**Hand-over after the visit to the university robotics team**

They need a tethered underwater ROV for this season's polar contest, then for teaching. One vehicle, and no second one planned this year. Students fly it, carry it and repair it between runs with hand tools. Sponsors' money is tight, so think modest cost, but a flooded vehicle ends their season.

In one dive, without surfacing to change anything, it must:
- take a messenger line to a ring of 6 to 12 mm bar and leave it fastened there;
- push a probe into a port of one-inch pipe, bore 26.6 mm;
- collect a loop, 50 mm inside and of 6 to 12 mm bar, and not lose it on the way back;
- lift objects that weigh 2 kg in water, with the bow dropping no more than 15 degrees.

The pilot must be able to shift sideways without turning, look ahead and up to at least 80 degrees, see the tools work, and have a bright fixed sighting mark in the forward view. Beginners will drive it into things at full power.

Working depth is 10 m, in fresh or sea water from 0 to 25 °C. Ready to swim it may weigh 20 kg, and people will grab it with one hand. It travels in a crate measuring 950 × 550 × 500 mm inside; the tether leaves through a notch in the end.

They already own the console and 20 m of tether: 14 mm across, two 4 mm² copper cores, two fibres. The console gives 24 V through a 25 A fuse and a stop switch. Plan on 560 W.

Our side: the usual machine shop with sheet work, composites, plastics printing and moulding, welding and electronics assembly, plus outside foundries, finishers and marine-connector dealers.

## Design

The vehicle has to do four jobs in one dive, and only one will be built. That rules out tooling and favours sheet, bar, printed pieces and bought seals. The loads come from the pilots: one-handed lifting, and full thrust into a wall.

**Fly the tools, or move them?**

An arm is the obvious answer. Holding 2 kg at 0.3 m reach takes 19.6 N × 0.3 m = 5.9 N m at the shoulder, so a motor of 0.22 N m would need about 27:1 gearing and a sealed joint, before any wrist or gripper. I fix passive tools to the bow instead and aim them by flying the whole vehicle. That makes fine control sideways essential. Two thrusters ahead and two upright would be cheaper, but couldn't move sideways without turning. I use six equal ones: two upright, and four level ones set 41 degrees from the cross direction.

A 100 mm propeller of 46 mm pitch should give about 23 N at 3000 rpm, an estimate to be tested. The level four then give 4 × 23 × sin 41° = 60 N ahead and 4 × 23 × cos 41° = 69 N sideways. I take 70 N as the steady push against a wall; the blow of a moving vehicle is harder.

The bow and aft thrusters' tail centres are only 16 mm apart in plan, so at one height they would collide. I put the aft pair 128 mm lower. That keeps the vehicle short and gives a pitch control: run against each other, the pairs add about 3 N m.

**Keeping the bow up**

Foam sits high and motors low. With about 17 litres displaced and an estimated 58 mm between the centres of buoyancy and gravity, the righting moment is 17 × 9.81 × 0.058 = 9.7 N m times the sine of the tilt. The hook's seat is 258 mm ahead of the upright thrusters, so 2 kg pull the bow down with 19.6 × 0.258 = 5.1 N m. The level pairs take 3, and the remaining 2.1 N m tilt the vehicle at most about 12 degrees. Without the height difference it would be nearly 30.

The float is a routed PVC foam core, an oval of 502 × 418 × 95 mm before its cut-outs, under glass cloth and epoxy. It is notched round the upright ducts and slotted for the electronics. Stainless trim plates bolt to three seats under the keel; each weighs 0.6 N in water. Sea water adds about 17 × 0.025 = 0.43 kg of lift, or seven plates. Five are fitted for fresh water and there is room for eighteen.

The frame is polycarbonate: two 12 mm side plates, a 6 mm deck and a 6 mm keel plate, with 6 mm stainless cross rods. Aluminium would be stiffer, but a litre of it weighs 1.7 kg in water against 0.2 kg, and the float would have to carry that. The handles are 12 mm polycarbonate too. A neutral vehicle weighs what it displaces, about 17 kg, so one handle sees 165 N. Between tie rods 263 mm apart the 15 × 12 mm bar carries at most 165 × 263 / 4 / 450 = 24 MPa. Tie rods take the pull through sleeves in the float, so the foam isn't crushed.

**Thrusters that don't flood**

An air-filled motor at 10 m has 1 bar trying to push water past its shaft seal. I fill the thrusters with oil and put a rolling diaphragm in the tail. Its spring gives about 11.5 N on 594 mm², or 0.19 bar above the surrounding water, so a leak goes outwards. Seven millimetres of piston travel make room for 4.2 ml of swelling.

The propeller needs 0.175 N m, and seal, bearings and oil an estimated 0.035. The motor is rated at 0.22 N m, so only 5% is spare, and cold oil could use that up. The drive is direct: a gearbox would add drag and another thing to repair. A stainless shaft runs in two 698 bearings. Tube, nose and tail are turned aluminium with O-rings; duct and propeller are printed PA12. The blades have the same section ahead and astern, because half of the level thrusters run in reverse whether the vehicle moves ahead or sideways.

**Dry electronics**

A round housing is better under pressure. Round a 90 mm wide stack some 55 mm high it would need about 105 mm bore and 117 mm outside, plus saddles. A milled polycarbonate box with its lid is 94 mm high and bolts flat to the deck. At 10 m its 10 mm floor, 94 mm between the walls, sees about 0.6 × 0.1 × (94/10)² = 5.3 MPa; even three times that at a hole's edge is 16 against a yield of about 60, so the box is good enough. Its clear walls also show a leak early.

Inside are two driver boards with three bridges each, a control board, a fibre multiplexer and a 12 V converter. Six motors at 3.75 A take 22.5 A and the converter 0.7 A, so the console's fuse holds. That would leave only 3 of the 560 W, so software must cap the motor sum at 22 A, 2% less. The level four draw 15 A through 0.17 ohm of tether and lose up to 2.6 V, which costs roughly a tenth of their speed and a fifth of their thrust.

The tether is potted into a brass penetrator. A mesh grip on a 300 mm bail takes its pull to a shackle on the deck's tail, and the tether between stays slack. Thruster leads run from two bulkhead connectors round the stern and through clips under the deck.

**Four tools on one bow**

The messenger line ends in a snap shackle of two acetal jaws on a stainless bridge. The slot between the jaws is 13 mm wide for the 12 mm bar. Spring pawls let the bar in, and the ring's pull shuts them. Magnets hold the shackle to the vehicle and let go when it backs off, so no release motor is needed. I aim for 6 N to enter and 15 N to release; both need testing. The line comes off a PVC reel with a spring drag.

A printed guide block opens into a vee 104 mm wide, extended by two polycarbonate prongs. With 70 N aft on one tip, the outer screw hole, 113 mm back, sees about 24 MPa from bending through the thickness and 11 across the width: 35 MPa. The hole's edge can nearly double the 24, which comes near polycarbonate's yield of about 60, so these prongs aren't cleared even for a steady push.

The probe is 26 mm PVC, 0.6 mm under the port's bore, on a printed bracket whose leaf gives in a bump. It sits to port of the shackle's slot and below it, so a ring can pass. An HDPE fork collects the loop; its sprung gate opens inwards only. The hook is a routed plate on the starboard side with a 9 mm lip.

The main camera tilts inside a clear tube. Its servo gives 0.06 N m, while even 0.1 kg carried 10 mm off the axis needs 0.01. The tube never turns, so its seals are static. The float hides steep downward views from there, so a low camera watches fork and probe, and a small one under the bow watches the jaws. A yellow foam block beside the reel is the sighting mark.

**Building and repairing it**

Thrusters are built and filled first. The housing is closed and vacuum tested on the bench. Aft thrusters and low camera go on the keel plate, side plates and fork follow, then the deck with housing and the other four thrusters. The plugs go in, the float is lowered and tied down with the handles, the tools go on, and the vehicle is trimmed in a tank. To change a thruster, students unplug it, remove propeller, duct screws and any cable tie, loosen one pinch screw and slide the body out tail first. Below an upright thruster, the aft one's elbow must first be swung aside.

**Check against the brief**

- Crate: met. About 820 × 478 × 453 mm, including the bend restrictor and the cable loops at the stern; the tether's grip goes out through the notch.
- Mass, 20 kg: to be weighed. My first dry estimate is 14.4 kg; neutral trim implies about 17 kg ready to swim. The 2.6 kg between them must be explained before release: the 13 free trim plates weigh only 0.8 kg in water.
- Lifting 2 kg: met on the hook by calculation, but only with a list. The hook is 126 mm off centre, so to keep the vehicle level the starboard upright thruster would have to give 19.6 × 266 / 280 = 18.6 N. With its jet partly obstructed I expect 19 to 21 N at 24 V, but only 15 to 17 N while the level pairs hold the bow up and load the tether. That would lift only 1.6 to 1.8 kg. I leave the hook there to keep the middle free for fork and probe, so the control must hold depth before level and let the vehicle list: 15 N to starboard and 4.6 to port make up the 19.6 N, and 19.6 × 0.126 − 10.4 × 0.14 = 1.0 N m remains, which the float holds at about 6 degrees. This is to be tested, and the pilot's picture leans as far. On the fork, 16 mm off centre, 2 kg need only 19.6 × 156 / 280 = 10.9 N; to be tested.
- Bow drop, 15 degrees: about 12 by calculation, only while the level pairs help; to be tested. Full power ahead takes that help away, so the control must put pitch before speed.
- Ring, port and loop in one dive: all tools ride together and the sizes fit; snap and release forces are to be tested.
- Sideways motion: provided by the level four; thrust to be tested.
- View: 90 degrees up, met; ahead, the reel hides about 14 degrees (48 mm wide at 200 mm), dead ahead and up to 9 degrees above level. That need stays open: the reel must go lower or aside. Sight of every tool is to be checked in the tank. The sighting mark is in place.
- One-handed lift: 24 MPa in the handle's bar; to be tested, once its 8 mm fore foot is worked out.
- Full-power collisions: missed by the prongs, which are calculated at 35 MPa for the steady push only. Even at 0.5 m/s the vehicle brings 17 × 0.5² / 2 = 2.1 J. A prong bends about 7.5 mm under 70 N and so takes in 70 × 0.0075 / 2 = 0.26 J, or 0.26 × (60/35)² = 0.8 J by the time polycarbonate yields at about 60 MPa. Prongs that fold back must replace them before release. The blow at top speed has still to be worked out, then the prongs' hinge and the force at which it gives, and the new prongs and the probe's bracket tested with that blow.
- 10 m depth: housing stress is low; sealing is to be tested.
- Fresh and sea water: the plates cover the change of water, 5 + 7 = 12 of 18, but not that gap in the mass. Cold running at 0 °C is to be tested, because of the motor's thin margin, and so is the warmth of boards and motors at 25 °C. The thrusters' bare aluminium tubes, tails and diaphragm rings and the tilt camera's end caps must be anodised against sea water.
- Supply: the 25 A fuse is met, with about 22.7 A at the software's cap. With that cap set, the 560 W are met by calculation: (22 + 0.7) × 24 = 545 W. The 24 A in the model's notes would still suit the fuse, but draw 593 W. The other 15 W are for the converter, which draws more when the tether's voltage sags; to be measured at the console.
- Repair with hand tools: to be tried with the students.
- Cost: not costed; the parts must be priced before any are ordered.

**Open points, not yet in the model that follows**

- Prongs that fold back, and the blow on them and on the probe's bracket: both hold up the release of these pieces.
- A reel clear of the forward view.
- Anodising on the bare thruster pieces and camera caps.
- In software: the 22 A cap, and depth and pitch before level and speed.

design.py (build123d, millimetres) builds the pieces and their assembly, and ends with product, the parts list, where each made piece names the folder of its shop programs. Its other words: bodies: what moves as one, the first standing still; joins: how the copies of a body hold; joints: a tree, each at 0 in the pose drawn; holds_by: the pair that keeps a setting, or hand, or load; loose: taken away before the rest moves; stops: copies that meet at the end of a range; springs: their two ends; cables: drawn only; order: each copy with the way it comes from, and how far; show: about six seconds of the product at work; slack: loose by nature, but captive; in_place: wound, tied or threaded where it sits; yearly: how many are made in a year; spec: the ratings, loads, sizes and flows of such a product; drives: what moves each axis; tools: tool points with their payload; balances: it walks, flies, swims or balances. Part 1 of 4:

FILE: design.py
import functools
import math

from build123d import *

# x points to port, y aft, z up; the origin lies on the floor, midway between the upright thrusters.

SIDES = (-1, 1)  # starboard, port
UP = (Align.CENTER, Align.CENTER, Align.MIN)
DOWN = (Align.CENTER, Align.CENTER, Align.MAX)

# Screws: ISO 261 pitches, ISO 273 clearance holes, and heads as (diameter, height, socket)
PITCH = {3: 0.5, 4: 0.7, 5: 0.8, 6: 1}
CLEAR = {2: 2.4, 3: 3.4, 4: 4.5, 5: 5.5, 6: 6.6}
CAP_HEAD = {3: (5.5, 3, 2.5), 4: (7, 4, 3), 5: (8.5, 5, 4)}
BUTTON_HEAD = {3: (5.7, 1.65, 2), 4: (7.6, 2.2, 2.5), 5: (9.5, 2.75, 3)}
SUNK_HEAD = {4: (8.96, 2.48, 2.5), 5: (11.2, 3.1, 3)}
LOCK_NUT = {4: (7, 3.2, 5), 5: (8, 4.7, 6.2), 6: (10, 5.2, 7)}  # across flats, hexagon's height, whole height
WASHER = {3: (3.2, 7, 0.5), 4: (4.3, 9, 0.8), 5: (5.3, 10, 1), 6: (6.4, 12, 1.6)}
WIDE_WASHER = {3: (3.2, 9, 0.8), 4: (4.3, 12, 1)}  # ISO 7093
NYLON_WASHER = (8.4, 16, 1.6)  # M8
SPACER = (4.3, 8, 10)  # bore, outside, length
LEAD_IN = 0.5
PILOT_D, PILOT_L = 1.8, 7  # for thread-forming screws of 2.2 in printed pieces
NUT_D, NUT_L, FLOOR_NUT_L = 4, 6, 4  # M3 heat-set inserts
M4_NUT_D, M4_NUT_L, M4_NUT_HOLE_L = 5, 8, 10  # M4 heat-set inserts
CORD, GROOVE_W = 2, 2.8  # O-ring cord and its groove; each is squeezed by a fifth

# Thruster, measured along its axis from the tail. With its piston drawn back it is filled with oil through the fill screw's hole,
# in a vacuum jar, so that no air stays; the oil is left out
BODY_D, BODY_BORE = 48, 42
TAIL_D, TAIL_L, TAIL_EDGE = 46, 30, 2
COLLAR_D, COLLAR_W = 49, 3
TUBE_L = 129
NOSE_AT = TAIL_L + TUBE_L
CAP_THREAD, FINE, SPIGOT = 44, 1, 12  # M44 x 1 holds nose and tail in the tube
GLAND_D, MOUTH_D, MOUTH_L = 41.4, 44.6, 4.5  # O-ring groove on the spigots and its seat in the tube
RELIEF_W, RELIEF_OVER = 2, 0.4  # run-out of the inside threads
TAIL_BORE, TAIL_HOLLOW, RING_THREAD, DIAPHRAGM_AT = 30, 37, 38, 14
RING_L, RING_HOLE, RING_FLOOR = 12.8, 18, 2
SPANNER_PCD, SPANNER_D = 26, 3  # pin-spanner holes in the ring
# A spring keeps the oil 0.13 to 0.27 bar above the water, so that it presses the shaft seal's lip shut. The piston goes 4 out and 3 in:
# 4.2 ml for 75 ml of oil from 0 to 65 C, with a reserve
DIAPHRAGM_D, DIAPHRAGM_T, DIAPHRAGM_WALL, DIAPHRAGM_FOLD = 36, 1.5, 0.5, 9
PISTON_D, PISTON_AT, PISTON_L, PISTON_WALL, PISTON_CROWN, PISTON_BOSS, PISTON_PILOT = 25, 6, 9.5, 1.2, 2, 7, 2.5
OIL_SPRING = {"wire": 1.3, "outer": 21.5, "active_coils": 2.5, "free_length": 21, "fitted_length": PISTON_AT + PISTON_L - PISTON_CROWN - RING_FLOOR}
FILL_TURN, FILL_AT, FILL_SEAT, FILL_BORE, FILL_TAP = 247.5, 163.5, 21.5, 6.5, 7
OIL_WAY, MOTOR_VENT, MOTOR_VENT_PCD = (4, 3.5), 3, 13  # a slot in the nose and holes in the motor's ends lead the oil to bearings and seal
ELBOW_AT, ELBOW_THREAD, ELBOW_FLAT, ELBOW_SEAT = 21, 10, 21.5, 16
ELBOW_OFF, ELBOW_D, ELBOW_FROM, ELBOW_TO = 35, 18, 7, 58
BAND_AT, BAND_W, BAND_T, BAND_HEAD = 36, 3.6, 1.2, (6.4, 4.6, 6.2)  # a cable tie keeps a level thruster's elbow along its body
FLANGE_L, NECK_D, NECK_L = 9, 26, 22
HUB_AT = NOSE_AT + FLANGE_L
NOSE_END = HUB_AT + NECK_L
MOTOR_D, MOTOR_L, MOTOR_PCD, MOTOR_SHAFT, MOTOR_OUT = 40, 90, 33, 5, 16
MOTOR_AT = NOSE_AT - SPIGOT
VOLTS, MOTOR_PEAK = 24, 7.7  # the drivers limit each motor to this current
BEARING_D, BEARING_W, BEARING_AT = 19, 6, 167  # two open 698 bearings
SHOULDER_AT, LAND_D, LAND_L = BEARING_AT + 2 * BEARING_W, 16, 3
SEAL_D, SEAL_W = 22, 7  # DIN 3760 lip seal 8 x 22 x 7
BORE_CLIP = (20, 1.1, 1)  # DIN 472 19: groove, its width, ring thickness
SHAFT_CLIP = (7.6, 0.9, 0.8)  # DIN 471 8: groove, its width, ring thickness
SHAFT_D, SHAFT_FROM, SHAFT_STEP, SHAFT_END, SHAFT_THREAD, SHAFT_RELIEF = 8, 152, 232, 245, 6, 4.6
SHAFT_COLLAR, CENTRE_HOLE = 10, 2.5  # the bearings stop on the collar, which turns 0.95 clear of the bore circlip's lugs
SOCKET_D, SOCKET_L, DRIVE_SLOT, DRIVE_SLOT_L, DRIVE_PIN_AT = 5.1, 12, 2.1, 9, 158  # coupling to the motor
PROP_D, PROP_PITCH, BLADES, PROP_HUB, PROP_FROM, PROP_TO = 100, 46, 3, 22, 205, 233  # 23 N at 3000 rpm for 0.175 N m; seal, bearings and oil take 0.035
BLADE_EDGE = 1
PROP_PIN, PROP_PIN_L, PROP_PIN_AT, DRIVE_PIN, DRIVE_PIN_L = 3, 16, 208, 2, 10  # ISO 8752 spring pins
BLADE_SECTIONS = [(8, 18, 4.5), (18, 21, 3.6), (30, 21, 3), (41, 18, 2.6), (51, 12, 2.2)]  # radius, chord, thickness
DUCT_FROM, DUCT_TO, DUCT_LIP, DUCT_EXIT, DUCT_THROAT = 190, 248, 118, 110, 103
DUCT_PCD, DUCT_FOOT, HUB_END, HUB_TIP, HUB_HOLE, STRUT_T, NOSE_TAP = 36, 6, 203, 28, 18, 4, 7  # the hub's hole passes over the propeller pin

# Where the thrusters lie
UPRIGHT_X, UPRIGHT_Z = 140, 120
LEVEL_TAIL, LEVEL_TOE = (225, 8), 41  # tail of a level thruster; its angle from the cross direction
BOW_Z, AFT_Z = 212, 84
CLAMP_AT, CLAMP_T, CLAMP_R, CLAMP_FOOT, CLAMP_W = 141, 14, 32, 56, 56
LUG_W, LUG_L, SLIT, PINCH_AT = 20, 52, 3, 42
FOOT_HOLES, EDGE_TAP = 20, 14  # the foot is screwed by its end
# An upright thruster hangs in a thin ring on a narrow stem, and the deck is cut back round its jet
JET_R, JET_EDGE = 56, 4
UPRIGHT_RING, UPRIGHT_H, UPRIGHT_BEVEL = 54, 24, 2
STEM_W, EAR_T, EAR_SLIT, EAR_END, EAR_SCREW = 15, 4.5, 1.5, 41, 34
UPRIGHT_FOOT, FOOT_AT, FOOT_SPREAD = (40, 22, 12), 71, 13

# Frame; outlines are (y, z, corner radius)
FRAME_X, FRAME_T = 115, 12
PLATE_T = 6
SKID_H = AFT_Z - CLAMP_FOOT - PLATE_T
DECK_Z = BOW_Z + CLAMP_FOOT
DECK_TOP = DECK_Z + PLATE_T
SIDE_GAP = 50  # a side plate's top ends this far from an upright thruster, outside its jet
SIDE_OUTLINE = [(-150, 0, 12), (232, 0, 28), (270, 115, 200), (168, DECK_Z, 6), (SIDE_GAP, DECK_Z, 1), (SIDE_GAP, 130, 6),
                (191, 198, 5), (249, 112, 165), (220, SKID_H, 8), (-96, SKID_H, 4), (-22, 130, 20), (-22, 232, 10), (-SIDE_GAP, DECK_Z, 2),
                (-66, DECK_Z, 2), (-66, 247, 5), (-42, 230, 10), (-42, 128, 10), (-92, 58, 4), (-104, 106, 60), (-128, 152, 25), (-182, 164, 22),
                (-200, 136, 18), (-174, 119, 20), (-148, 125, 18), (-119, 96, 30), (-123, 44, 30), (-154, 24, 8)]
WINDOW_TOP = 246
SIDE_WINDOW = [(70, 160, 5), (178, 213, 5), (156, WINDOW_TOP, 8), (70, WINDOW_TOP, 8)]
RODS, ROD_D, ROD_TAP = [(-140, 13), (-101, 13), (-135, 134), (222, 12)], 6, 10
ROD_L = 2 * FRAME_X - FRAME_T - 2 * WIDE_WASHER[4][2]  # a wide washer lies on each face of the side plates
DECK_SCREWS, KEEL_SCREWS = (-60, 62, 100), (64, 136)  # y of the screws in the side plates' edges
HOOK_SCREWS, HOOK_T = [(-178, 142), (-156, 144)], 10
HOOK_SEAT, HOOK_LIP = (-258, 73), 9  # the load hangs behind a lip on the toe
HOOK_OUTLINE = [(-142, 208, 4), (-142, 130, 8), (-174, 119, 20), (-200, 136, 14), (-204, 157, 6), (-250, 146, 40), (-269, 102, 40), (HOOK_SEAT[0] - 7, HOOK_SEAT[1], 7),
                (HOOK_SEAT[0] + 8, HOOK_SEAT[1], 7), (-249, HOOK_SEAT[1] + HOOK_LIP, 2), (-243, HOOK_SEAT[1] + HOOK_LIP, 2), (-244, 63, 10), (-265, 61, 10), (-287, 92, 30),
                (-270, 156, 50), (-220, 172, 40), (-190, 196, 40)]
DECK_HALF = [(40, -70, 10), (104, -141, 8), (143, -141, 12), (143, -98, 10), (126, -70, 20), (126, 168, 20), (66, 205, 20), (66, 240, 8), (40, 240, 20), (9, 276, 10)]
# A shackle on the deck's tail and a mesh grip on a long bail lead the tether's pull into the deck. The bight of 360 between penetrator and grip
# stays slack, and bends no tighter than R90, from 30 degrees down to 60 up or sideways
TOW_PIN, TOW_WIRE, TOW_EYE, TOW_GAP, TOW_L = (0, 266), 4, 10, 7, 15.5  # DIN 82101 A 0.1
GRIP_L, GRIP_WIRE, GRIP_EYE, BAIL_L, BAIL_X, BAIL_SPREAD, GRIP_DROOP, GRIP_SWING = 50, 3, 12, 300, 16, 30, 25, 20
BOOT_D, BOOT_TIP, BOOT_L = 30, 17, 70  # a bend restrictor stands this far beyond the penetrator's cup
DECK_WINDOWS, WINDOW_R = [((0, 118), (86, 124)), *[((s * 86, 98), (34, 76)) for s in SIDES]], 14  # under the housing and beside it
KEEL_HALF = [(20, -78, 10), (20, 26, 6), (34, 26, 6), (42, 54, 10), (124, 54, 8), (144, 110, 10), (126, 146, 8), (106, 146, 6), (56, 90, 10), (20, 90, 10), (20, 216, 10)]
FOOT_BORE, FOOT_SUNK = 8.5, 2.5  # the heads of the foot screws lie sunk in the keel plate's underside
LOW_CAMERA_Y, LOW_CAMERA_L, LOW_CAMERA_OUT = 40, 90, 62
# Trim: three seats under the keel plate take six plates each. A plate weighs 0.6 N in water, and moved from end to end it tips the vehicle 0.8 degrees.
# Sea water takes seven more. A block of foam under the deck's stern carries the plates
WEIGHT, WEIGHT_CORNER, WEIGHT_HOLES = (40, 75, 3), 10, 20
WEIGHT_SEATS = {-40: 3, 83: 0, 178: 2}  # y, and the plates that leave 1 N of lift, level, in fresh water
STERN_FLOAT, STERN_FLOAT_Y, STERN_FLOAT_R = (120, 60, 50), 192, 12
CLIP_AT, CLIP_D, CLIP_W, CLIP_T, CLIP_BEND, CLIP_HOLE, CLIP_HX, CLIP_END = (92, 150), 15, 12, 1.4, 1, 5.3, 15.5, 21.5  # P-clips under the deck
CLIP_HOLES = [(s * (CLIP_AT[0] - CLIP_HX), CLIP_AT[1]) for s in SIDES]

# Float: an oval of four arcs with a crowned top, notched for the ducts and slotted for the housing
FLOAT_X, FLOAT_Y, FLOAT_END = 209, 251, 200
FLOAT_TOP, FLOAT_BOTTOM = 373, 278
CROWN_R, SHOULDER_R, CROWN_ANGLE = 350, 36, 5
FLOAT_MID = FLOAT_TOP - CROWN_R + (CROWN_R - SHOULDER_R) * math.cos(math.radians(CROWN_ANGLE))
FLOAT_SEAM = FLOAT_MID - 36  # where the upper and the lower cloth meet
NOTCH_R, NOTCH_MOUTH, NOTCH_AFT, NOTCH_BLEND, NOTCH_EDGE = 62, 100, 3, 20, 10
BAY_W, BAY_FROM, BAY_CORNER, BAY_EDGE = 126, 25, 10, 4
SKIN, BOND = 0.7, 0.2  # two layers of glass cloth and the resin under them
TIE_Y, SLEEVE_D, SLEEVE_BORE, SLEEVE_TOP = (-128, 135), 16, 8, 374
TIES = [(s * FRAME_X, y) for y in TIE_Y for s in SIDES]
FORE_INSERTS, AFT_INSERTS = ([(s * x, y) for s in SIDES] for x, y in ((28, -207), (12, -156)))  # two rows take the bow tools' moment as push and pull
INSERTS, INSERT_FOOT, INSERT_TAP = FORE_INSERTS + AFT_INSERTS, FLOAT_BOTTOM - 1, 16  # they pass right through, from the yoke to the probe's bracket
WELL_HALF, WELL_TOP, WELL_EDGE = [(98, -50, 32), (98, -184, 76)], 350, 3  # a flooded well in the underside balances the float's lift
VENT = (0, TIE_Y[0])  # lets the air out of the well, under the strap
HANDLE_TOP, HANDLE_BAR, FORE_FOOT, AFT_FOOT = 453, 15, 382, 394
HANDLE_OUTLINE = [(150, SLEEVE_TOP, 2), (150, AFT_FOOT, 5), (113, AFT_FOOT, 8), (104, HANDLE_TOP, 22), (-86, HANDLE_TOP, 24), (-104, FORE_FOOT, 5),
                  (-158, FORE_FOOT, 5), (-158, SLEEVE_TOP, 2), (-90, SLEEVE_TOP, 5), (-74, HANDLE_TOP - HANDLE_BAR, 12),
                  (90, HANDLE_TOP - HANDLE_BAR, 10), (98, SLEEVE_TOP, 3)]

# Electronics housing
BOX_W, BOX_L, BOX_H, BOX_WALL, BOX_SIDE, BOX_CORNER, BOX_INNER, BOX_Y = 120, 200, 82, 10, 13, 6, 12, 136
LID_T, LID_TAP = 12, 7
LID_TOP = DECK_TOP + BOX_H + LID_T
BOX_CORNERS = [(sx * (BOX_W / 2 - 7), sy * (BOX_L / 2 - 7)) for sx in SIDES for sy in SIDES]
BOX_MIDDLES = [(s * (BOX_W / 2 - 4), 0) for s in SIDES]  # these screws keep the lid's long sides down on the seal
RING_LEAD_IN = 1  # the chamfer of a bore that an O-ring enters
LID_GROOVE, LID_GROOVE_W, LID_GROOVE_DEPTH, LID_CORD = 3.3, 3.4, 1.9, 2.5  # the first is from the cavity to the groove's middle
PENETRATOR_Z, PENETRATOR_THREAD, PENETRATOR_GROOVE, PENETRATOR_SEAT = 36, 20, 17.4, 20.6  # it is pushed in, without turning, and held by its nut
PENETRATOR_PILOT, PENETRATOR_PILOT_L, PENETRATOR_GROOVE_AT, PENETRATOR_RELIEF = 20.5, 6.5, 2, 3
PENETRATOR_AF, PENETRATOR_HEX, PENETRATOR_CUP, PENETRATOR_CUP_L, PENETRATOR_STEM, PENETRATOR_BORE = 27, 8, 22, 24, 15, 11
PENETRATOR_NUT, BULKHEAD_NUT = (24, 3), (19, 2.8)  # across flats, height
TETHER_D, POTTING_D, GLAND_PITCH = 14, 18, 1.5
CORE_D, CORE_AT, FIBRE_D, FIBRE_AT = 3.8, (2.2, -1.5), 2, (1.5, 3)  # two cores of 4 mm2 and two fibres in the penetrator, from its axis
BULKHEADS, BULKHEAD_THREAD, BULKHEAD_D, BULKHEAD_L, PLUG_L = [(s * 24, 64) for s in SIDES], 16, 28, 22, 26
# No plug fits a sector of the other kind. Both cameras' sectors are wired alike: ground, 5 V, 12 V, servo and two videos
MOTOR_PINS, CAMERA_PINS, PLUG_PIN_D, CAMERA_SECTORS = [(3.5, 3.5), (10, 3), (3, 10), (8, 8)], [(2.5, 2.5), (2.5, 6), (6, 2.5), (6, 6), (10.5, 5), (5, 10.5)], 2, (270, 180)
PLUG_D, PLUG_BACK, PLUG_SHOULDER, LOCK_D, LOCK_FROM, LOCK_LIP = 26.6, 23, 20, 34, 10, 2.5  # a locking sleeve screws onto the connector and bears on the plugs' shoulders
PORTS, PORT_THREAD, PORT_HOLE, PORT_STEM, PORT_NUT = [(s * 27, 30) for s in SIDES], 10, 10.2, 17, (16, 5)  # depth sensor and test plug
PORT_AF, PORT_RING, PORT_GROOVE = 18, 11, 1.6  # an O-ring lies in a groove under each head
TRAY_T, TRAY_PLAY, TRAY_WINDOW = 4, 2, (64, 80, 10)
TRAY_Z = DECK_TOP + BOX_WALL
BOARD_W, BOARD_L, BOARD_T, BOARD_CORNER, BOARD_Y = 90, 92, 1.6, 10, -41
BOARD_HOLES, BOARD_HOLE = [(sx * 38, sy * 39) for sx in SIDES for sy in SIDES], 3.2
LOW_POST, LOW_STUD, POST, POST_STUD, POST_AF, POST_NECK = 10, 8, 18, 6, 5.5, 0.75
BOARD_Z = [TRAY_Z + TRAY_T + LOW_POST + k * (POST + BOARD_T) for k in range(3)]
MOTOR_PLUGS, POWER_PLUG, PLUG_ROW, SIGNAL_PLUG = (-27, -9, 9), 25, 37.5, (0, -39)  # on a driver board
CONTROL_PLUGS = {"12 V": -29, "serial": -18.5, "depth": -6.5, "compass": 6.5, "servo": 19, "cameras": 29}  # along the control board's aft edge
DRIVE_PLUGS = (-17, 17)  # along its front edge
UNIT_EAR = 2.5
UNITS = {"Multiplexer": ((-14, 29), (48, 38, 11), (28, 0)), "Converter": ((34, 34), (24, 34, 11), (0, 21)), "Lug block": ((-4, 62), (36, 14, 10), (22, 0))}  # place, size, ear
POD, POD_Y, POD_EAR, POD_STEM, POD_GROOVE, POD_GROOVE_AT = (92, 40, 17), 76, 30, 16, 12.8, 4  # the lead's plug passes the stem's hole

# Tilt camera, along its axis from the middle
CAMERA_Y, CAMERA_Z, CAMERA_TILT = 90, 416, 20
GLASS_D, GLASS_BORE, GLASS_L = 48, 42, 96
END_FLANGE, END_SPIGOT, END_FIT, END_GROOVE, END_GROOVE_AT = 3, 10, 41.9, 38.8, 4
END_HOLES, END_TAP = [(0, s * 14) for s in SIDES], 6
CAMERA_GLAND, CAMERA_GLAND_AT, CAMERA_GLAND_HOLE = 8, (12, 0), 15
HOLDER_D, HOLDER_L, HOLDER_HOLES, HOLDER_FOOT = 40, 15, [(-13, s * 7) for s in SIDES], 4
SERVO, SERVO_AXIS, SERVO_EARS, SERVO_UP, HORN = (8.6, 20, 14), 5, (-17.2, 7.2), 9, (5, 10, 2)  # sub-micro servo
CRADLE_D, CRADLE_FROM, CRADLE_TO, TRUNNION_D, TRUNNION_L = 38, -14, 37.5, 8, 5
EYE_AT, EYE, EYE_BACK, LENS_D, LENS_OUT = 13, 22, -6, 14, 18
EYE_SCREWS = [(s * (EYE / 2 - 2.5), EYE_AT + s * (EYE / 2 - 2.5)) for s in SIDES]
BRACKET_T, BRACKET_FEET, BRACKET_FOOT = 8, 27, 8
BRACKET_X = GLASS_L / 2 + END_FLANGE

# Line tool on the bow
STRAP_L, STRAP_W, SHEET_T = 248, 36, 3
BASE_Z = FORE_FOOT + SHEET_T
BASE_TOP = BASE_Z + PLATE_T
BASE_OUTLINE = [(-70, -112, 5), (-70, -190, 6), (-40, -196, 6), (-34, -216, 6), (34, -216, 6), (38, -190, 10), (38, -112, 5)]
SPOOL_Y, SPOOL_Z, SPOOL_D, SPOOL_W, SPOOL_CORE, SPOOL_FLANGE, SPOOL_BORE, LINE_D = -158, 423, 60, 48, 30, 4, 8.2, 54
AXLE_D, AXLE_END, CHEEK_X, CHEEK_T, CHEEK_SCREWS = 8, 6, 25, 8, (-130, -176)
# In a recess of the spool a spring presses two nylon washers with 10 N: the line comes off at about 1 N, and the spool doesn't overrun
DRAG_SPRING, DRAG_RECESS = {"wire": 1, "outer": 13, "active_coils": 4, "free_length": 20, "fitted_length": 12}, 17
DRAG_SEATS = (NYLON_WASHER[2] - CHEEK_X, CHEEK_X - DRAG_SPRING["fitted_length"] - NYLON_WASHER[2])  # x of the recesses' floors
MARKER, MARKER_AT, MARKER_EDGE = (35, 60, 38), (-51, -154), 2
LINE_POST, LINE_POST_L = (-31, -191), 25
WIRE_D, WIRE_Z, WIRE_IN, WIRE_R = 2.5, 15, 36, 5
WIRE_PATH = [(WIRE_IN + 54, 118), (36, -58), (17, 32), (9, 0)]  # straight length, then the turn after it
GUIDE_Y, GUIDE_W, GUIDE_H, GUIDE_D, GUIDE_R = -210, 16, 30, 3, 5
GUIDE_CORNERS = [(-GUIDE_W / 2, 0, 0.5 - PLATE_T), (-GUIDE_W / 2, 0, GUIDE_H), (GUIDE_W / 2, 0, GUIDE_H), (GUIDE_W / 2, 0, 0.5 - PLATE_T)]
# The yoke bends down at its knee; places on the slope are (x, distance ahead of the knee)
KNEE_Y, DIP, YOKE_T, BEND_R, YOKE_BACK, YOKE_W = -218, 25, 6, 6, -184, 72
INSERT_TOP = BASE_Z - YOKE_T
TONGUE_W, TONGUE_END = 44, -147  # reaches the aft inserts
YOKE_HALF = [(YOKE_W / 2, 10, 4), (52, 24, 6), (58, 44, 8), (54, 76, 6), (38, 86, 6), (8, 86, 3), (8, 58, 6), (21, 44, 8), (21, 19, 5)]
# Jaws, pawls and bridge are a snap shackle on the line's end. It is pushed over a ring's bar of 6 to 12 with 6 N, and leaves its magnets at 15 N
# as the vehicle backs away. The pawls give only inward: the ring's pull shuts them: bridge
BRIDGE_T, BRIDGE_HALF = 4, [(36, 3, 2), (38, 20, 6), (52, 44, 6), (44, 78, 6), (24, 98, 4), (9, 88, 3), (9, 66, 6), (22, 50, 8), (22, 16, 4), (8, 16, 3), (7, 28, 6)]
MAGNET_AT, MAGNET_D, LUG_AT, SHACKLE_OFF = (35, 45), 12, (27, 7.5), 90
LINE_EYE, LINE_EYE_D = (0, 22), 3  # the line is knotted under the bridge's middle
JAW_T, JAW_SCREWS, JAW_HOLE, JAW_HOLE_D, THROAT = 8, [(37, 33), (47, 47)], (37, 60), 10, 6.5
JAW_OUTLINE = [(21, 24, 3), (45, 22, 5), (61, 45, 8), (54, 76, 6), (24, 104, 1.5), (THROAT, 93, 4), (THROAT, 64, 8), (18, 48, 8)]
PAWL_T, PAWL_OPENS, PIVOT, STOP_OFF, STOP_TURN, DOWEL, DOWEL_L, DOWEL_SUNK = 4.8, 26, (21, 91), 12, 243, 4, 10, 1
STOP_PIN = (PIVOT[0] + STOP_OFF * math.cos(math.radians(STOP_TURN)), PIVOT[1] + STOP_OFF * math.sin(math.radians(STOP_TURN)))
PAWL_SPRING = {"wire": 0.5, "outer": 4.5, "active_coils": 14, "free_length": 21, "fitted_length": 18}
SPRING_AT, POCKET_T = 76, 5
SPRING_END, PAWL_MID = PIVOT[0] + PAWL_SPRING["fitted_length"], BRIDGE_T + POCKET_T / 2
PAWL_OUTLINE = [(0.2, 71, 1), (22.5, 71, 0.5), (22.5, 72.2, 0), (PIVOT[0], 72.2, 1.45), (PIVOT[0], 79.8, 1.5), (23, 79.8, 0.4), (28, 91, 8), (22, 98, 5), (5, 90, 5), (0.2, 81, 8)]
POCKET_OUTLINE = [(0, 61, 2), (16, 61, 4), (32, 70, 2), (32, 73.5, 0.5), (SPRING_END - 3.4, 73.5, 0.5), (SPRING_END - 3.4, 70.5, 1.6), (SPRING_END, 70.5, 1.6), (SPRING_END, 81.5, 1.6),
                  (SPRING_END - 3.4, 81.5, 1.6), (SPRING_END - 3.4, 78.5, 0.5), (32, 78.5, 0.5), (31, 90, 6), (16, 108, 2), (0, 108, 2)]
BLOCK_T, BLOCK_SCREWS = 12, [(s * x, u) for s in SIDES for x, u in ((15, 74), (46, 68))]
BLOCK_HALF = [(54, 46, 4), (54, 98, 3), (52, 122, 1.5), (7, 94, 4), (7, 54, 5)]  # its vee of 32 degrees reaches the prongs
PRONG_X, PRONG_TOP, PRONG_DIP, PRONG_L, PRONG_W = 57, (-305.5, 335), 55, 138, 16
PRONG_T, PRONG_ROOT, PRONG_HOLES = 5, 10, (6, 25)  # it tapers from its root; 70 N on one tip give 35 MPa
PAD_FROM, PAD_TO, PAD_W, PAD_T, PAD_NOSE = -11, 32, 15, 12, 6
# Hot stab, along its axis from the top of its head. It lies to port of the shackle's slot and below it, so that a ring passes it
PROBE_TOP, PROBE_DIP, PROBE_D, HEAD_D, HEAD_L, PROBE_L, PROBE_PEG, PROBE_PEG_L = (24, -288, 303), 51, 26, 30, 35, 253, 20, 45
SOCKET_OD, SOCKET_LEN, SOCKET_FIT, PROBE_SCREW_SEAT, PROBE_SCREW_BORE = 48, 38, 26.1, 22, 10.5
ARM_D, ARM_FROM, ARM_TO, ARM_AT, ARM_BEHIND = 46, -69, 23, 71, 37
ARM_RECESS = (40, 2)
SKIRT_END, SKIRT_BEHIND, SADDLE_SCREWS, SADDLE_SEAT, SADDLE_BORE = 92, 10, 10, 49, 9.5  # the collar's skirt fills the arm's saddle; it is cemented and screwed
STAY_D, STAY_FROM, STAY_SCREW_AT = 12, -10, -1  # it lies behind the probe, from the bracket to the arm's middle
# The head is the end of a bracket under the float's bow. Its nylon leaf springs in a bump, and lies clear of the bow ducts and their jets
LEAF_T, LEAF_END = 15, -146
LEAF_OUTLINE = [(21, LEAF_END, 8), (21, -162, 20), (39, -192, 14), (39, -256, 3), (-12, -256, 10), (-39, -216, 14), (-39, -192, 14), (-21, -162, 20), (-21, LEAF_END, 8)]
WEB_W, WEB_FOOT = 24, 8
WEB_OUTLINE = [(0, 0, 0), (-22, -14, 10), (-62, -14, 0), (-49, WEB_FOOT, 0), (-20, WEB_FOOT, 10), (0, 20, 0)]  # ahead of the probe's axis, along it
# A third camera looks up from the bracket at the shackle's throat, the pawls and the way ahead of them
BOW_LENS, BOW_RISE, BOW_CAMERA_D, BOW_CAMERA_L, BOW_LEAD_D = (-5, -266, 298), 38, 22, 30, 3.5
NEST_WALL, NEST_FROM, NEST_HOLE, LEAD_GROOVE = 3, 8, 14, 5

# Gated fork under the bow
FORK_X, FORK_T = -22, 12
FORK_OUTLINE = [(-272, 33, 1.5), (-236, 34, 20), (-166, 30, 6), (-148, 18, 6), (-148, 2, 6), (-86, 2, 8), (-84, 122, 20), (-116, 147, 15), (-228, 147, 6), (-236, 163, 7),
                (-254, 163, 7), (-254, 130, 6), (-124, 123, 10), (-108, 100, 12), (-110, 62, 10), (-178, 58, 3), (-184, 51, 5), (-258, 47, 10), (-272, 39, 1.5)]
GATE_PIVOT, GATE_L, GATE_HEAD, GATE_W, GATE_END, GATE_T = (-245, 153), 115, 24, 16, 20, 9.5  # it falls past a loop of 50 inside, with a bar of 6 to 12
GATE_STOP = (GATE_PIVOT[0] - GATE_END / 2 - SPACER[1] / 2, GATE_PIVOT[1] - GATE_L + 3)
GATE_SLEEVE = (*SPACER[:2], FORK_T)  # the pivot's nut draws only steel on steel, so that it can't pinch the gate
# A torsion spring shuts the gate with 32 N mm, twice what the water gives at full speed, and winds tighter as it opens
COIL_WIRE, COIL_R, COIL_PITCH, COIL_TURNS, COIL_WOUND, TANG_R, TANG_IN, TANG_HOLE = 0.9, 5, 1, 8, 75, 1.5, 8, 1.2
GATE_TANG, FORK_TANG = (0, 18), (19, -12)  # from the pivot
TO_ROD = Vector(RODS[2]) - Vector(GATE_PIVOT)
GATE_OPENS = round(math.degrees(math.atan2(TO_ROD.X, -TO_ROD.Y) - math.asin((GATE_END + ROD_D) / 2 / TO_ROD.length)), 1)
FORK_SET, FORK_SET_L = [(RODS[0], -1), (RODS[2], 1)], 14  # the rods that take a set screw, from below and from above
SHOE_AT, SHOE, SHOE_T, SHOE_HOLES = (-128, 46), (40, 22), 10, 10


def outline(corners):
    """A face through (x, y, r) corners, each rounded to r; a negative r is a chamfer."""
    ends = []
    for before, (x, y, *r), after in zip(corners[-1:] + corners, corners, corners[1:] + corners[:1]):
        at, r = Vector(x, y), r[0] if r else 0
        a, b = (Vector(*before[:2]) - at).normalized(), (Vector(*after[:2]) - at).normalized()
        half = math.radians(a.get_angle(b)) / 2
        back = r / math.tan(half) if r > 0 else -r
        ends.append((at + a * back, at + (a + b).normalized() * (r / math.sin(half) - r), at + b * back, r))
    edges = []
    for (start, middle, end, r), following in zip(ends, ends[1:] + ends[:1]):
        if r:
            edges.append(Edge.make_three_point_arc(start, middle, end) if r > 0 else Edge.make_line(start, end))
        edges.append(Edge.make_line(end, following[0]))
    face = Face(Wire(edges))
    return face if face.normal_at().Z > 0 else -face


def both_halves(half):
    """The corners of an outline that is symmetric about x = 0."""
    return half + [(-x, y, r) for x, y, r in reversed(half)]


def ahead(corners):
    """Places given ahead of the knee, in the slope's own x and y."""
    return [(x, -u, *rest) for x, u, *rest in corners]


def half_section(corners):
    """The half section of a round piece about z, from (diameter, z, r) corners."""
    return Plane.XZ * outline([(d / 2, *rest) for d, *rest in corners])


def tapped(m, depth):
    """A blind tapped hole down from z = 0; the drill goes three pitches further."""
    core, bottom = m - PITCH[m], depth + 3 * PITCH[m]
    return Solid.revolve(half_section([(0, 0), (m, 0), (m, -depth), (core, -depth), (core, -bottom), (0, -bottom - 0.3 * core)]), 360, Axis.Z)


def facing(at, way):
    """A place whose z points along way."""
    return Plane(at, z_dir=way).location


def downhill(dip):
    """The direction forward and down by dip."""
    return Vector(0, -math.cos(math.radians(dip)), -math.sin(math.radians(dip)))


def level_axis(side, end, z):
    """Tail and direction of a level thruster; end is -1 at the bow and 1 aft."""
    toe = math.radians(LEVEL_TOE)
    return Vector(side * LEVEL_TAIL[0], end * LEVEL_TAIL[1], z), Vector(-side * math.cos(toe), end * math.sin(toe), 0)


def thruster_places():
    """Each thruster's place (z along it, x to its elbow) and its clamp's (y to the foot): upright, bow, aft."""
    for side in SIDES:
        tail = Vector(side * UPRIGHT_X, 0, UPRIGHT_Z)
        yield Plane(tail, (-side, 0, 0), (0, 0, 1)), Plane((tail.X, 0, DECK_Z), (0, side, 0), (0, 0, 1))
    for end, z, droop in ((-1, BOW_Z, 55), (1, AFT_Z, 0)):
        for side in SIDES:
            tail, way = level_axis(side, end, z)
            inboard = Vector(0, 0, side * end).cross(way)
            elbow = inboard * math.cos(math.radians(droop)) - Vector(0, 0, math.sin(math.radians(droop)))
            yield Plane(tail, elbow, way), Plane(tail + way * CLAMP_AT, inboard, way * -side)


THRUSTERS, CLAMPS = map(list, zip(*thruster_places()))
CLAMPS.append(Plane((0, LOW_CAMERA_Y, AFT_Z), (-1, 0, 0), (0, -1, 0)))
UPRIGHT_HOLES = [tuple(c.from_local_coords((s * FOOT_SPREAD, FOOT_AT, 0)))[:2] for c in CLAMPS[:2] for s in SIDES]
UPRIGHT_INSERTS = [facing((STEM_W / 2, EAR_SCREW, -UPRIGHT_H / 2), (1, 0, 0)), *[Pos(s * FOOT_SPREAD, FOOT_AT) for s in SIDES]]
FOOT_SCREWS = [c.from_local_coords((s * FOOT_HOLES, CLAMP_FOOT, 0)) for c in CLAMPS[2:] for s in SIDES]
DECK_HOLES = [(p.X, p.Y) for p in FOOT_SCREWS[:4]] + [(s * FRAME_X, y) for s in SIDES for y in DECK_SCREWS] + [(x, BOX_Y + y) for x, y in BOX_CORNERS]
KEEL_HOLES = [(p.X, p.Y) for p in FOOT_SCREWS[4:]] + [(s * FRAME_X, y) for s in SIDES for y in KEEL_SCREWS]
WEIGHT_BOLTS = [(y + s * WEIGHT_HOLES, SKID_H - count * WEIGHT[2]) for y, count in WEIGHT_SEATS.items() if count for s in SIDES]
UNIT_HOLES = [(x + s * ex, y + s * ey) for (x, y), _, (ex, ey) in UNITS.values() for s in SIDES]
POST_HOLES = [(x, BOARD_Y + y) for x, y in BOARD_HOLES]
LID_HOLES = [(sx * (BRACKET_X + BRACKET_T / 2), CAMERA_Y - BOX_Y + sy * BRACKET_FEET) for sx in SIDES for sy in SIDES] + [(s * POD_EAR, POD_Y - POD[1] / 2 - 5) for s in SIDES]
CHEEK_HOLES = [(s * (CHEEK_X + CHEEK_T / 2), y) for y in CHEEK_SCREWS for s in SIDES]
SLOPE = Pos(0, KNEE_Y, BASE_Z) * Rot(DIP, 0, 0)
PROBE = Plane(PROBE_TOP, (1, 0, 0), downhill(PROBE_DIP))  # its y points ahead and up
ARM = Plane(PROBE.from_local_coords((0, -ARM_BEHIND, ARM_AT)), PROBE.y_dir, (1, 0, 0))
BOW_CAMERA = Plane(BOW_LENS, (1, 0, 0), downhill(-BOW_RISE))
SADDLE_PLACES = [facing((0, -SADDLE_SEAT, ARM_AT + s * SADDLE_SCREWS), (0, -1, 0)) for s in SIDES]
STAY_SCREW = facing((WEB_W / 2, -ARM_BEHIND, STAY_SCREW_AT), (1, 0, 0))
PROBE_SCREW = facing((PROBE_SCREW_SEAT, 0, HEAD_L + SOCKET_LEN / 2), (1, 0, 0))
PRONGS = [Plane((s * PRONG_X, *PRONG_TOP), downhill(PRONG_DIP), Vector(s, 0, 0) + downhill(PRONG_DIP + 90)) for s in SIDES]
FILL = Rot(0, 0, FILL_TURN) * facing((FILL_SEAT, 0, FILL_AT), (1, 0, 0))
TOW = Pos(*TOW_PIN, DECK_Z + PLATE_T / 2) * Rot(0, 0, -GRIP_SWING)  # its y runs from the pin to the shackle's crown
TOW_CROWN = 2.5 + TOW_L - TOW_GAP / 2
GRIP = Plane(TOW * Pos(0, TOW_CROWN) * Rot(-90 - GRIP_DROOP, 0, 0) * Pos(0, 0, (TOW_GAP - GRIP_WIRE) / 2))  # its z runs along the bail
TILT = Plane((0, CAMERA_Y, CAMERA_Z), (0, 1, 0), (1, 0, 0)).location  # z along the tube, x aft, y up


# ---------------------------------------------------------------- thruster
def make_thruster_tube():
    def mouth(at, way):
        return [(MOUTH_D, at, -LEAD_IN), (MOUTH_D, at + way * MOUTH_L), (CAP_THREAD, at + way * MOUTH_L), (CAP_THREAD, at + way * SPIGOT),
                (CAP_THREAD + RELIEF_OVER, at + way * SPIGOT), (CAP_THREAD + RELIEF_OVER, at + way * (SPIGOT + RELIEF_W)), (BODY_BORE, at + way * (SPIGOT + RELIEF_W))]

    with BuildPart() as tube:
        revolve(half_section([(BODY_D, TAIL_L, -0.3), (BODY_D, NOSE_AT, -0.3), *mouth(NOSE_AT, -1), *mouth(TAIL_L, 1)[::-1]]), Axis.Z)
    return tube.part


def make_thruster_tail():
    end = TAIL_L + SPIGOT
    with BuildPart() as tail:
        revolve(half_section([(RING_THREAD, 0), (TAIL_D, 0, -TAIL_EDGE), (TAIL_D, TAIL_L - COLLAR_W), (COLLAR_D, TAIL_L - COLLAR_W, -LEAD_IN), (COLLAR_D, TAIL_L),
                              (GLAND_D, TAIL_L), (GLAND_D, TAIL_L + GROOVE_W), (CAP_THREAD, TAIL_L + GROOVE_W), (CAP_THREAD, end, -0.8), (TAIL_HOLLOW, end, -LEAD_IN),
                              (TAIL_HOLLOW, TAIL_L), (TAIL_BORE, TAIL_L - COLLAR_W), (TAIL_BORE, DIAPHRAGM_AT, -LEAD_IN), (RING_THREAD + RELIEF_OVER, DIAPHRAGM_AT), (RING_THREAD + RELIEF_OVER, DIAPHRAGM_AT - RELIEF_W),
                              (RING_THREAD, DIAPHRAGM_AT - RELIEF_W)]), Axis.Z)
        with Locations(facing((ELBOW_FLAT, 0, ELBOW_AT), (1, 0, 0))):  # seat and M10 x 1 port of the cable elbow
            Cylinder(ELBOW_SEAT / 2, 5, align=UP, mode=Mode.SUBTRACT)
            Cylinder(ELBOW_THREAD / 2, 12, align=DOWN, mode=Mode.SUBTRACT)
    return tail.part


def make_diaphragm_ring():
    with BuildPart() as ring:
        revolve(half_section([(RING_HOLE, 0, -1), (RING_THREAD, 0, -0.8), (RING_THREAD, RING_L, -0.8), (TAIL_BORE, RING_L, -LEAD_IN), (TAIL_BORE, RING_FLOOR), (RING_HOLE, RING_FLOOR)]), Axis.Z)
        with PolarLocations(SPANNER_PCD / 2, 2):
            Cylinder(SPANNER_D / 2, RING_FLOOR, align=UP, mode=Mode.SUBTRACT)
    return ring.part


def make_diaphragm():
    crown, flange, t = PISTON_AT + PISTON_L, (RING_L + DIAPHRAGM_AT - DIAPHRAGM_T) / 2, DIAPHRAGM_WALL
    with BuildPart() as diaphragm:  # its fold rolls between piston and ring
        revolve(half_section([(0, crown), (PISTON_D, crown, 1), (PISTON_D, DIAPHRAGM_FOLD, 1.2), (TAIL_BORE, DIAPHRAGM_FOLD, 1.2), (TAIL_BORE, flange), (DIAPHRAGM_D, flange),
                              (DIAPHRAGM_D, flange + DIAPHRAGM_T), (TAIL_BORE - 2 * t, flange + DIAPHRAGM_T, 1), (TAIL_BORE - 2 * t, DIAPHRAGM_FOLD + t, 1.2 - t),
                              (PISTON_D + 2 * t, DIAPHRAGM_FOLD + t, 1.2 - t), (PISTON_D + 2 * t, crown + t, 1 + t), (0, crown + t)]), Axis.Z)
    return diaphragm.part


def make_oil_piston():
    under, inside = PISTON_L - PISTON_CROWN, PISTON_D - 2 * PISTON_WALL
    with BuildPart() as piston:  # a thread-forming screw in its boss draws it back for filling; how deep the boss lies shows the oil's level
        revolve(half_section([(0, 0), (PISTON_BOSS, 0), (PISTON_BOSS, under), (inside, under), (inside, 0), (PISTON_D, 0), (PISTON_D, PISTON_L, 1), (0, PISTON_L)]), Axis.Z)
        Cylinder(PISTON_PILOT / 2, under - 1, align=UP, mode=Mode.SUBTRACT)
    return piston.part


def coil(sizes):
    return ring(sizes["outer"] - 2 * sizes["wire"], sizes["outer"], sizes["fitted_length"])


def make_oil_spring():
    return coil(OIL_SPRING)


def make_thruster_nose():
    groove, width, _ = BORE_CLIP
    with BuildPart() as nose:
        revolve(half_section([(BEARING_D, MOTOR_AT, -LEAD_IN), (CAP_THREAD, MOTOR_AT, -0.8), (CAP_THREAD, NOSE_AT - GROOVE_W), (GLAND_D, NOSE_AT - GROOVE_W), (GLAND_D, NOSE_AT),
                              (BODY_D, NOSE_AT), (BODY_D, HUB_AT, -LEAD_IN), (NECK_D, HUB_AT), (NECK_D, NOSE_END, -LEAD_IN), (SEAL_D, NOSE_END, -LEAD_IN),
                              (SEAL_D, SHOULDER_AT + LAND_L), (LAND_D, SHOULDER_AT + LAND_L), (LAND_D, SHOULDER_AT), (BEARING_D, SHOULDER_AT), (BEARING_D, BEARING_AT),
                              (groove, BEARING_AT), (groove, BEARING_AT - width), (BEARING_D, BEARING_AT - width)]), Axis.Z)
        with Locations((0, 0, HUB_AT)):
            with PolarLocations(MOTOR_PCD / 2, 4):
                Cylinder(CLEAR[3] / 2, HUB_AT - MOTOR_AT, align=DOWN, mode=Mode.SUBTRACT)
            with PolarLocations(DUCT_PCD / 2, 4, 45):
                add(tapped(3, NOSE_TAP), mode=Mode.SUBTRACT)
        with Locations(Pos(0, 0, MOTOR_AT) * Rot(0, 0, FILL_TURN)):
            Box(BODY_D, *OIL_WAY, align=UP, mode=Mode.SUBTRACT)
        with Locations(FILL):  # the screw's head lies below the body's round, so that the clamp passes over it
            Cylinder(FILL_BORE / 2, BODY_D / 2, align=UP, mode=Mode.SUBTRACT)
            Cylinder(1.5, FILL_TAP, align=DOWN, mode=Mode.SUBTRACT)
            Cylinder((3 - PITCH[3]) / 2, FILL_SEAT, align=DOWN, mode=Mode.SUBTRACT)
    return nose.part


def make_propeller_shaft():
    groove, width, _ = SHAFT_CLIP
    grooves = [(groove, BEARING_AT), (groove, BEARING_AT + width), (SHAFT_D, BEARING_AT + width),  # an undercut at the collar, then the circlip's groove
               (SHAFT_D, SHOULDER_AT), (groove, SHOULDER_AT), (groove, SHOULDER_AT + width), (SHAFT_D, SHOULDER_AT + width)]
    with BuildPart() as shaft:
        revolve(half_section([(0, SHAFT_FROM + SOCKET_L), (SOCKET_D, SHAFT_FROM + SOCKET_L), (SOCKET_D, SHAFT_FROM), (SHAFT_COLLAR, SHAFT_FROM, -LEAD_IN), (SHAFT_COLLAR, BEARING_AT), *grooves,
                              (SHAFT_D, SHAFT_STEP, -LEAD_IN), (SHAFT_RELIEF, SHAFT_STEP), (SHAFT_RELIEF, SHAFT_STEP + RELIEF_W), (SHAFT_THREAD, SHAFT_STEP + RELIEF_W),
                              (SHAFT_THREAD, SHAFT_END, -0.7), (CENTRE_HOLE, SHAFT_END), (0, SHAFT_END - CENTRE_HOLE / 2 / math.tan(math.radians(30)))]), Axis.Z)
        with Locations((0, 0, SHAFT_FROM)):
            Box(2 * SHAFT_D, DRIVE_SLOT, DRIVE_SLOT_L, align=UP, mode=Mode.SUBTRACT)
        with Locations((0, 0, PROP_PIN_AT)):
            Cylinder(PROP_PIN / 2, 2 * SHAFT_D, rotation=(0, 90, 0), mode=Mode.SUBTRACT)
    return shaft.part


def make_duct():
    with BuildPart() as duct:
        revolve(half_section([(DUCT_LIP + 1, DUCT_FROM, 2), (DUCT_EXIT, DUCT_TO, 1), (DUCT_THROAT + 1, DUCT_TO, 1), (DUCT_THROAT, DUCT_FROM + 14, 25), (DUCT_LIP - 6, DUCT_FROM, 2)]), Axis.Z)
        revolve(half_section([(0, HUB_AT), (BODY_D, HUB_AT), (BODY_D, HUB_AT + 14, 20), (HUB_TIP, HUB_END, 2), (0, HUB_END)]), Axis.Z)
        for turn in range(0, 360, 90):  # swept struts
            plane = Plane.XZ.rotated((0, 0, turn))
            extrude(plane * outline([(20, HUB_AT + 3), (DUCT_THROAT / 2 + 4, DUCT_FROM + 3), (DUCT_THROAT / 2 + 3, DUCT_FROM + 17), (15, HUB_END - 10)]), STRUT_T / 2, both=True)
        Cylinder(NECK_D / 2 + 0.15, NOSE_END + 1, align=UP, mode=Mode.SUBTRACT)
        Cylinder(HUB_HOLE / 2, HUB_END, align=UP, mode=Mode.SUBTRACT)
        with BuildSketch(Plane.XY.offset(HUB_AT)):  # the motor screws' heads key the hub
            with PolarLocations(MOTOR_PCD / 2 - 3, 4):
                SlotCenterToCenter(6, 6.2)
        extrude(amount=3.6, mode=Mode.SUBTRACT)
        with Locations((0, 0, HUB_END)), PolarLocations(DUCT_PCD / 2, 4, 45):
            CounterBoreHole(CLEAR[3] / 2, 3.2, HUB_END - HUB_AT - DUCT_FOOT, HUB_END - HUB_AT)
    return duct.part

def make_propeller():
    middle = PROP_TO - 12
    with BuildPart() as blade:
        for r, chord, thick in BLADE_SECTIONS:
            angle = math.atan(PROP_PITCH / (2 * math.pi * r))
            with BuildSketch(Plane((r, 0, middle), (0, math.cos(angle), math.sin(angle)), (1, 0, 0))):
                with BuildLine():  # the same foil ahead and astern
                    for s in SIDES:
                        ThreePointArc((s * chord / 2, s * BLADE_EDGE / 2), (0, s * thick / 2), (-s * chord / 2, s * BLADE_EDGE / 2))
                        Line((-s * chord / 2, s * BLADE_EDGE / 2), (-s * chord / 2, -s * BLADE_EDGE / 2))
                make_face()
        loft()
        Cylinder(PROP_D / 2, PROP_TO, align=UP, mode=Mode.INTERSECT)
    with BuildPart() as prop:
        revolve(half_section([(0, PROP_FROM), (PROP_HUB + 2, PROP_FROM, -LEAD_IN), (PROP_HUB - 2, PROP_TO, 2), (0, PROP_TO)]), Axis.Z)
        with PolarLocations(0, BLADES):
            add(blade.part)
        Cylinder(SHAFT_D / 2 + 0.1, PROP_TO, align=UP, mode=Mode.SUBTRACT)
        Box(PROP_PIN_L + 1, PROP_PIN + 0.3, PROP_PIN_AT + PROP_PIN / 2, align=UP, mode=Mode.SUBTRACT)  # takes the propeller pin
    return prop.part


def make_motor():
    back = MOTOR_AT - MOTOR_L
    with BuildPart() as motor:
        revolve(half_section([(0, back), (MOTOR_D, back, -1), (MOTOR_D, MOTOR_AT, -LEAD_IN), (BEARING_D - 0.04, MOTOR_AT), (BEARING_D - 0.04, MOTOR_AT + 2, -0.3),
                              (MOTOR_SHAFT + 0.06, MOTOR_AT + 2), (MOTOR_SHAFT + 0.06, MOTOR_AT - 8), (26, MOTOR_AT - 8), (26, back + 8), (MOTOR_SHAFT + 0.06, back + 8),
                              (MOTOR_SHAFT + 0.06, back + 2), (0, back + 2)]), Axis.Z)
        with Locations((0, 0, MOTOR_AT)), PolarLocations(MOTOR_PCD / 2, 4):
            Cylinder(1.5, 6, align=DOWN, mode=Mode.SUBTRACT)
        with PolarLocations(MOTOR_VENT_PCD / 2, 2):
            Cylinder(MOTOR_VENT / 2, NOSE_AT, align=UP, mode=Mode.SUBTRACT)
        with Locations(*[(0, s * 8, back) for s in SIDES]):  # tabs for push-on terminals
            Box(3, 0.8, 5, align=DOWN)
    return motor.part


def make_armature():
    back = MOTOR_AT - MOTOR_L
    with BuildPart() as rotor:
        revolve(half_section([(0, back + 2.2), (MOTOR_SHAFT, back + 2.2), (MOTOR_SHAFT, back + 10), (13, back + 10), (13, back + 22), (25, back + 22, -3), (25, MOTOR_AT - 10, -3),
                              (MOTOR_SHAFT, MOTOR_AT - 10), (MOTOR_SHAFT, MOTOR_AT + MOTOR_OUT, -LEAD_IN), (0, MOTOR_AT + MOTOR_OUT)]), Axis.Z)
        with Locations((0, 0, DRIVE_PIN_AT)):
            Cylinder(DRIVE_PIN / 2, 2 * MOTOR_SHAFT, rotation=(0, 90, 0), mode=Mode.SUBTRACT)
    return rotor.part


def make_cable_elbow():
    with BuildPart() as elbow:
        revolve(Pos(ELBOW_OFF, 0) * half_section([(0, ELBOW_FROM), (ELBOW_D, ELBOW_FROM, 3), (ELBOW_D, ELBOW_TO - 16), (10, ELBOW_TO), (0, ELBOW_TO)]), Axis((ELBOW_OFF, 0, 0), (0, 0, 1)))
        with Locations(facing((ELBOW_FLAT, 0, ELBOW_AT), (1, 0, 0))):
            Cylinder(7, ELBOW_OFF - ELBOW_FLAT, align=UP)
            Cylinder(ELBOW_THREAD / 2, 7, align=DOWN)
    return elbow.part


def make_cable_tie():
    turn = math.degrees(math.acos((BODY_D - ELBOW_D) / 2 / ELBOW_OFF))  # where the strap leaves the body
    with BuildPart() as tie:
        with BuildSketch():
            with BuildLine():
                body, elbow = CenterArc((0, 0), BODY_D / 2, turn, 360 - 2 * turn), CenterArc((ELBOW_OFF, 0), ELBOW_D / 2, -turn, 2 * turn)
                Line(body @ 1, elbow @ 0)
                Line(elbow @ 1, body @ 0)
            bundle = make_face()
            offset(amount=BAND_T)
            add(bundle, mode=Mode.SUBTRACT)
        extrude(amount=BAND_W / 2, both=True)
        with Locations(Pos((elbow @ 1 + body @ 0) / 2) * Rot(0, 0, turn - 90)):
            Box(*BAND_HEAD, align=(Align.CENTER, Align.MIN, Align.CENTER))
    return tie.part


def make_shaft_seal():
    r, h, w = SHAFT_D / 2, (SEAL_D - SHAFT_D) / 2, SEAL_W
    ring = [(0.93, 0), (1, 0.1), (1, 0.9), (0.93, 1), (0.76, 1), (0.72, 0.95), (0.72, 0.28)]
    lip = [(0.3, 0.28), (0.25, 0.42), (0.3, 0.56), (0.3, 0.76), (0.36, 0.8), (0.36, 0.88), (0.3, 0.95), (0.23, 0.95), (0, 0.72), (0.205, 0.28), (0.22, 0)]
    with BuildPart() as seal:
        with BuildSketch(Plane.XZ):
            add(outline([(r + a * h, b * w) for a, b in ring] + [(r + a * w, b * w) for a, b in lip]))
            with Locations((r + 0.34 * w, 0.66 * w)):
                Circle(0.07 * w)  # garter spring
        revolve(axis=Axis.Z)
    return seal.part


def make_shaft_circlip():
    inner, lug, back, gap = SHAFT_CLIP[0] / 2, 3.2, 1.5, 1.8
    with BuildPart() as ring:
        with BuildSketch():
            with Locations((0, 0.2 * back)):
                Circle(inner + 0.8 * back)
            with Locations((0, -0.6 * inner)):
                Rectangle(gap + 4.8, inner + lug, align=(Align.CENTER, Align.MAX))
            Circle(inner + lug, mode=Mode.INTERSECT)
            Circle(inner, mode=Mode.SUBTRACT)
            Rectangle(gap, inner + 2 * lug, align=(Align.CENTER, Align.MAX), mode=Mode.SUBTRACT)
            with Locations(*[(s * 2.1, -5.4) for s in SIDES]):
                Circle(0.6, mode=Mode.SUBTRACT)
        extrude(amount=SHAFT_CLIP[2])
    return ring.part


def make_bore_circlip():
    outer, lug, back, gap = BORE_CLIP[0] / 2, 4.1, 2.2, 5
    with BuildPart() as ring:
        with BuildSketch():
            Circle(outer)
            with Locations((0, -0.2 * back)):
                Circle(outer - 0.8 * back, mode=Mode.SUBTRACT)
            with PolarLocations(outer - lug / 2, 2, -125, 140):
                Circle(lug / 2 - 0.05)
                Circle(1, mode=Mode.SUBTRACT)
            Rectangle(gap, 2 * outer, align=(Align.CENTER, Align.MAX), mode=Mode.SUBTRACT)
        extrude(amount=BORE_CLIP[2])
    return ring.part


def make_thruster_clamp():
    with BuildPart() as clamp:
        with BuildSketch() as flat:
            Circle(CLAMP_R)
            Rectangle(CLAMP_W, CLAMP_FOOT, align=(Align.CENTER, Align.MIN))
            Rectangle(LUG_W, LUG_L, align=(Align.CENTER, Align.MAX))
            fillet(flat.vertices().filter_by(lambda v: abs(math.hypot(v.X, v.Y) - CLAMP_R) < 0.01 and abs(v.Y) > 1 or v.Y < -CLAMP_R), 4)
            Circle(BODY_D / 2, mode=Mode.SUBTRACT)
            Rectangle(SLIT, 2 * LUG_L, align=(Align.CENTER, Align.MAX), mode=Mode.SUBTRACT)
        extrude(amount=CLAMP_T / 2, both=True)
        with Locations(facing((0, -PINCH_AT, 0), (1, 0, 0))):
            Cylinder(CLEAR[4] / 2, LUG_W, align=DOWN, mode=Mode.SUBTRACT)
            Cylinder(2, LUG_W, align=UP, mode=Mode.SUBTRACT)
        with Locations(*[facing((s * FOOT_HOLES, CLAMP_FOOT, 0), (0, 1, 0)) for s in SIDES]):
            add(tapped(4, EDGE_TAP), mode=Mode.SUBTRACT)
    return clamp.part


def make_upright_clamp():
    """It hangs under z = 0, and its stem points inboard along y."""
    slit = EAR_T - STEM_W / 2
    with BuildPart() as clamp:
        revolve(half_section([(0, -UPRIGHT_H), (UPRIGHT_RING, -UPRIGHT_H, -UPRIGHT_BEVEL), (UPRIGHT_RING, 0, -UPRIGHT_BEVEL), (0, 0)]), Axis.Z)
        with BuildSketch(Plane.XZ):
            add(outline(both_halves([(STEM_W / 2, -UPRIGHT_H, -UPRIGHT_BEVEL), (STEM_W / 2, 0, -UPRIGHT_BEVEL)])))
        extrude(amount=-FOOT_AT - UPRIGHT_FOOT[1] / 2)
        with BuildSketch():
            with Locations((0, FOOT_AT)):
                RectangleRounded(*UPRIGHT_FOOT[:2], 6)
        extrude(amount=-UPRIGHT_FOOT[2])
        with BuildSketch():  # the bore, and the slit that frees the ear
            Circle(BODY_D / 2)
            Polygon((slit, 0), (slit + EAR_SLIT, 0), (slit + EAR_SLIT, EAR_END + EAR_SLIT), (-STEM_W, EAR_END + EAR_SLIT), (-STEM_W, EAR_END), (slit, EAR_END), align=None)
        extrude(amount=-UPRIGHT_H, mode=Mode.SUBTRACT)
        with Locations(UPRIGHT_INSERTS[0]):
            Cylinder(M4_NUT_D / 2, M4_NUT_L, align=DOWN, mode=Mode.SUBTRACT)
            Cylinder(CLEAR[4] / 2, STEM_W, align=DOWN, mode=Mode.SUBTRACT)
        with Locations(*UPRIGHT_INSERTS[1:]):
            Cylinder(M4_NUT_D / 2, M4_NUT_HOLE_L, align=DOWN, mode=Mode.SUBTRACT)
    return clamp.part


# ---------------------------------------------------------------- frame
def make_side_plate():
    with BuildPart() as plate:
        with BuildSketch():
            add(outline(SIDE_OUTLINE))
            add(outline(SIDE_WINDOW), mode=Mode.SUBTRACT)
            with Locations(*RODS):
                Circle(CLEAR[4] / 2, mode=Mode.SUBTRACT)
            with Locations(*HOOK_SCREWS):
                Circle(2.5, mode=Mode.SUBTRACT)
        extrude(amount=FRAME_T)
        with Locations(*[facing((y, z, FRAME_T / 2), (0, 1, 0)) for z, row in ((DECK_Z, DECK_SCREWS), (SKID_H, KEEL_SCREWS)) for y in row]):
            add(tapped(4, EDGE_TAP), mode=Mode.SUBTRACT)
        with Locations(facing((TIE_Y[1], DECK_Z, FRAME_T / 2), (0, 1, 0))):
            Cylinder(CLEAR[5] / 2, DECK_Z - WINDOW_TOP + 1, align=DOWN, mode=Mode.SUBTRACT)
    return plate.part


def make_cross_rod():
    with BuildPart() as rod:
        revolve(half_section([(0, 0), (ROD_D, 0, -0.3), (ROD_D, ROD_L, -0.3), (0, ROD_L)]), Axis.Z)
        with Locations(facing((0, 0, 0), (0, 0, -1)), (0, 0, ROD_L)):
            add(tapped(4, ROD_TAP), mode=Mode.SUBTRACT)
    return rod.part


def make_deck():
    with BuildPart() as deck:
        with BuildSketch() as plan:
            add(outline(both_halves(DECK_HALF)))
            with Locations(*[(s * UPRIGHT_X, 0) for s in SIDES]):
                Circle(JET_R, mode=Mode.SUBTRACT)
            fillet(plan.vertices().filter_by(lambda v: abs(v.X) > FRAME_X and abs(v.Y) < JET_R), JET_EDGE)
            for middle, size in DECK_WINDOWS:
                with Locations(middle):
                    RectangleRounded(*size, WINDOW_R, mode=Mode.SUBTRACT)
            with Locations(*DECK_HOLES, *UPRIGHT_HOLES):
                Circle(CLEAR[4] / 2, mode=Mode.SUBTRACT)
            with Locations(*TIES, *CLIP_HOLES, TOW_PIN):
                Circle(CLEAR[5] / 2, mode=Mode.SUBTRACT)
        extrude(amount=PLATE_T)
    return deck.part
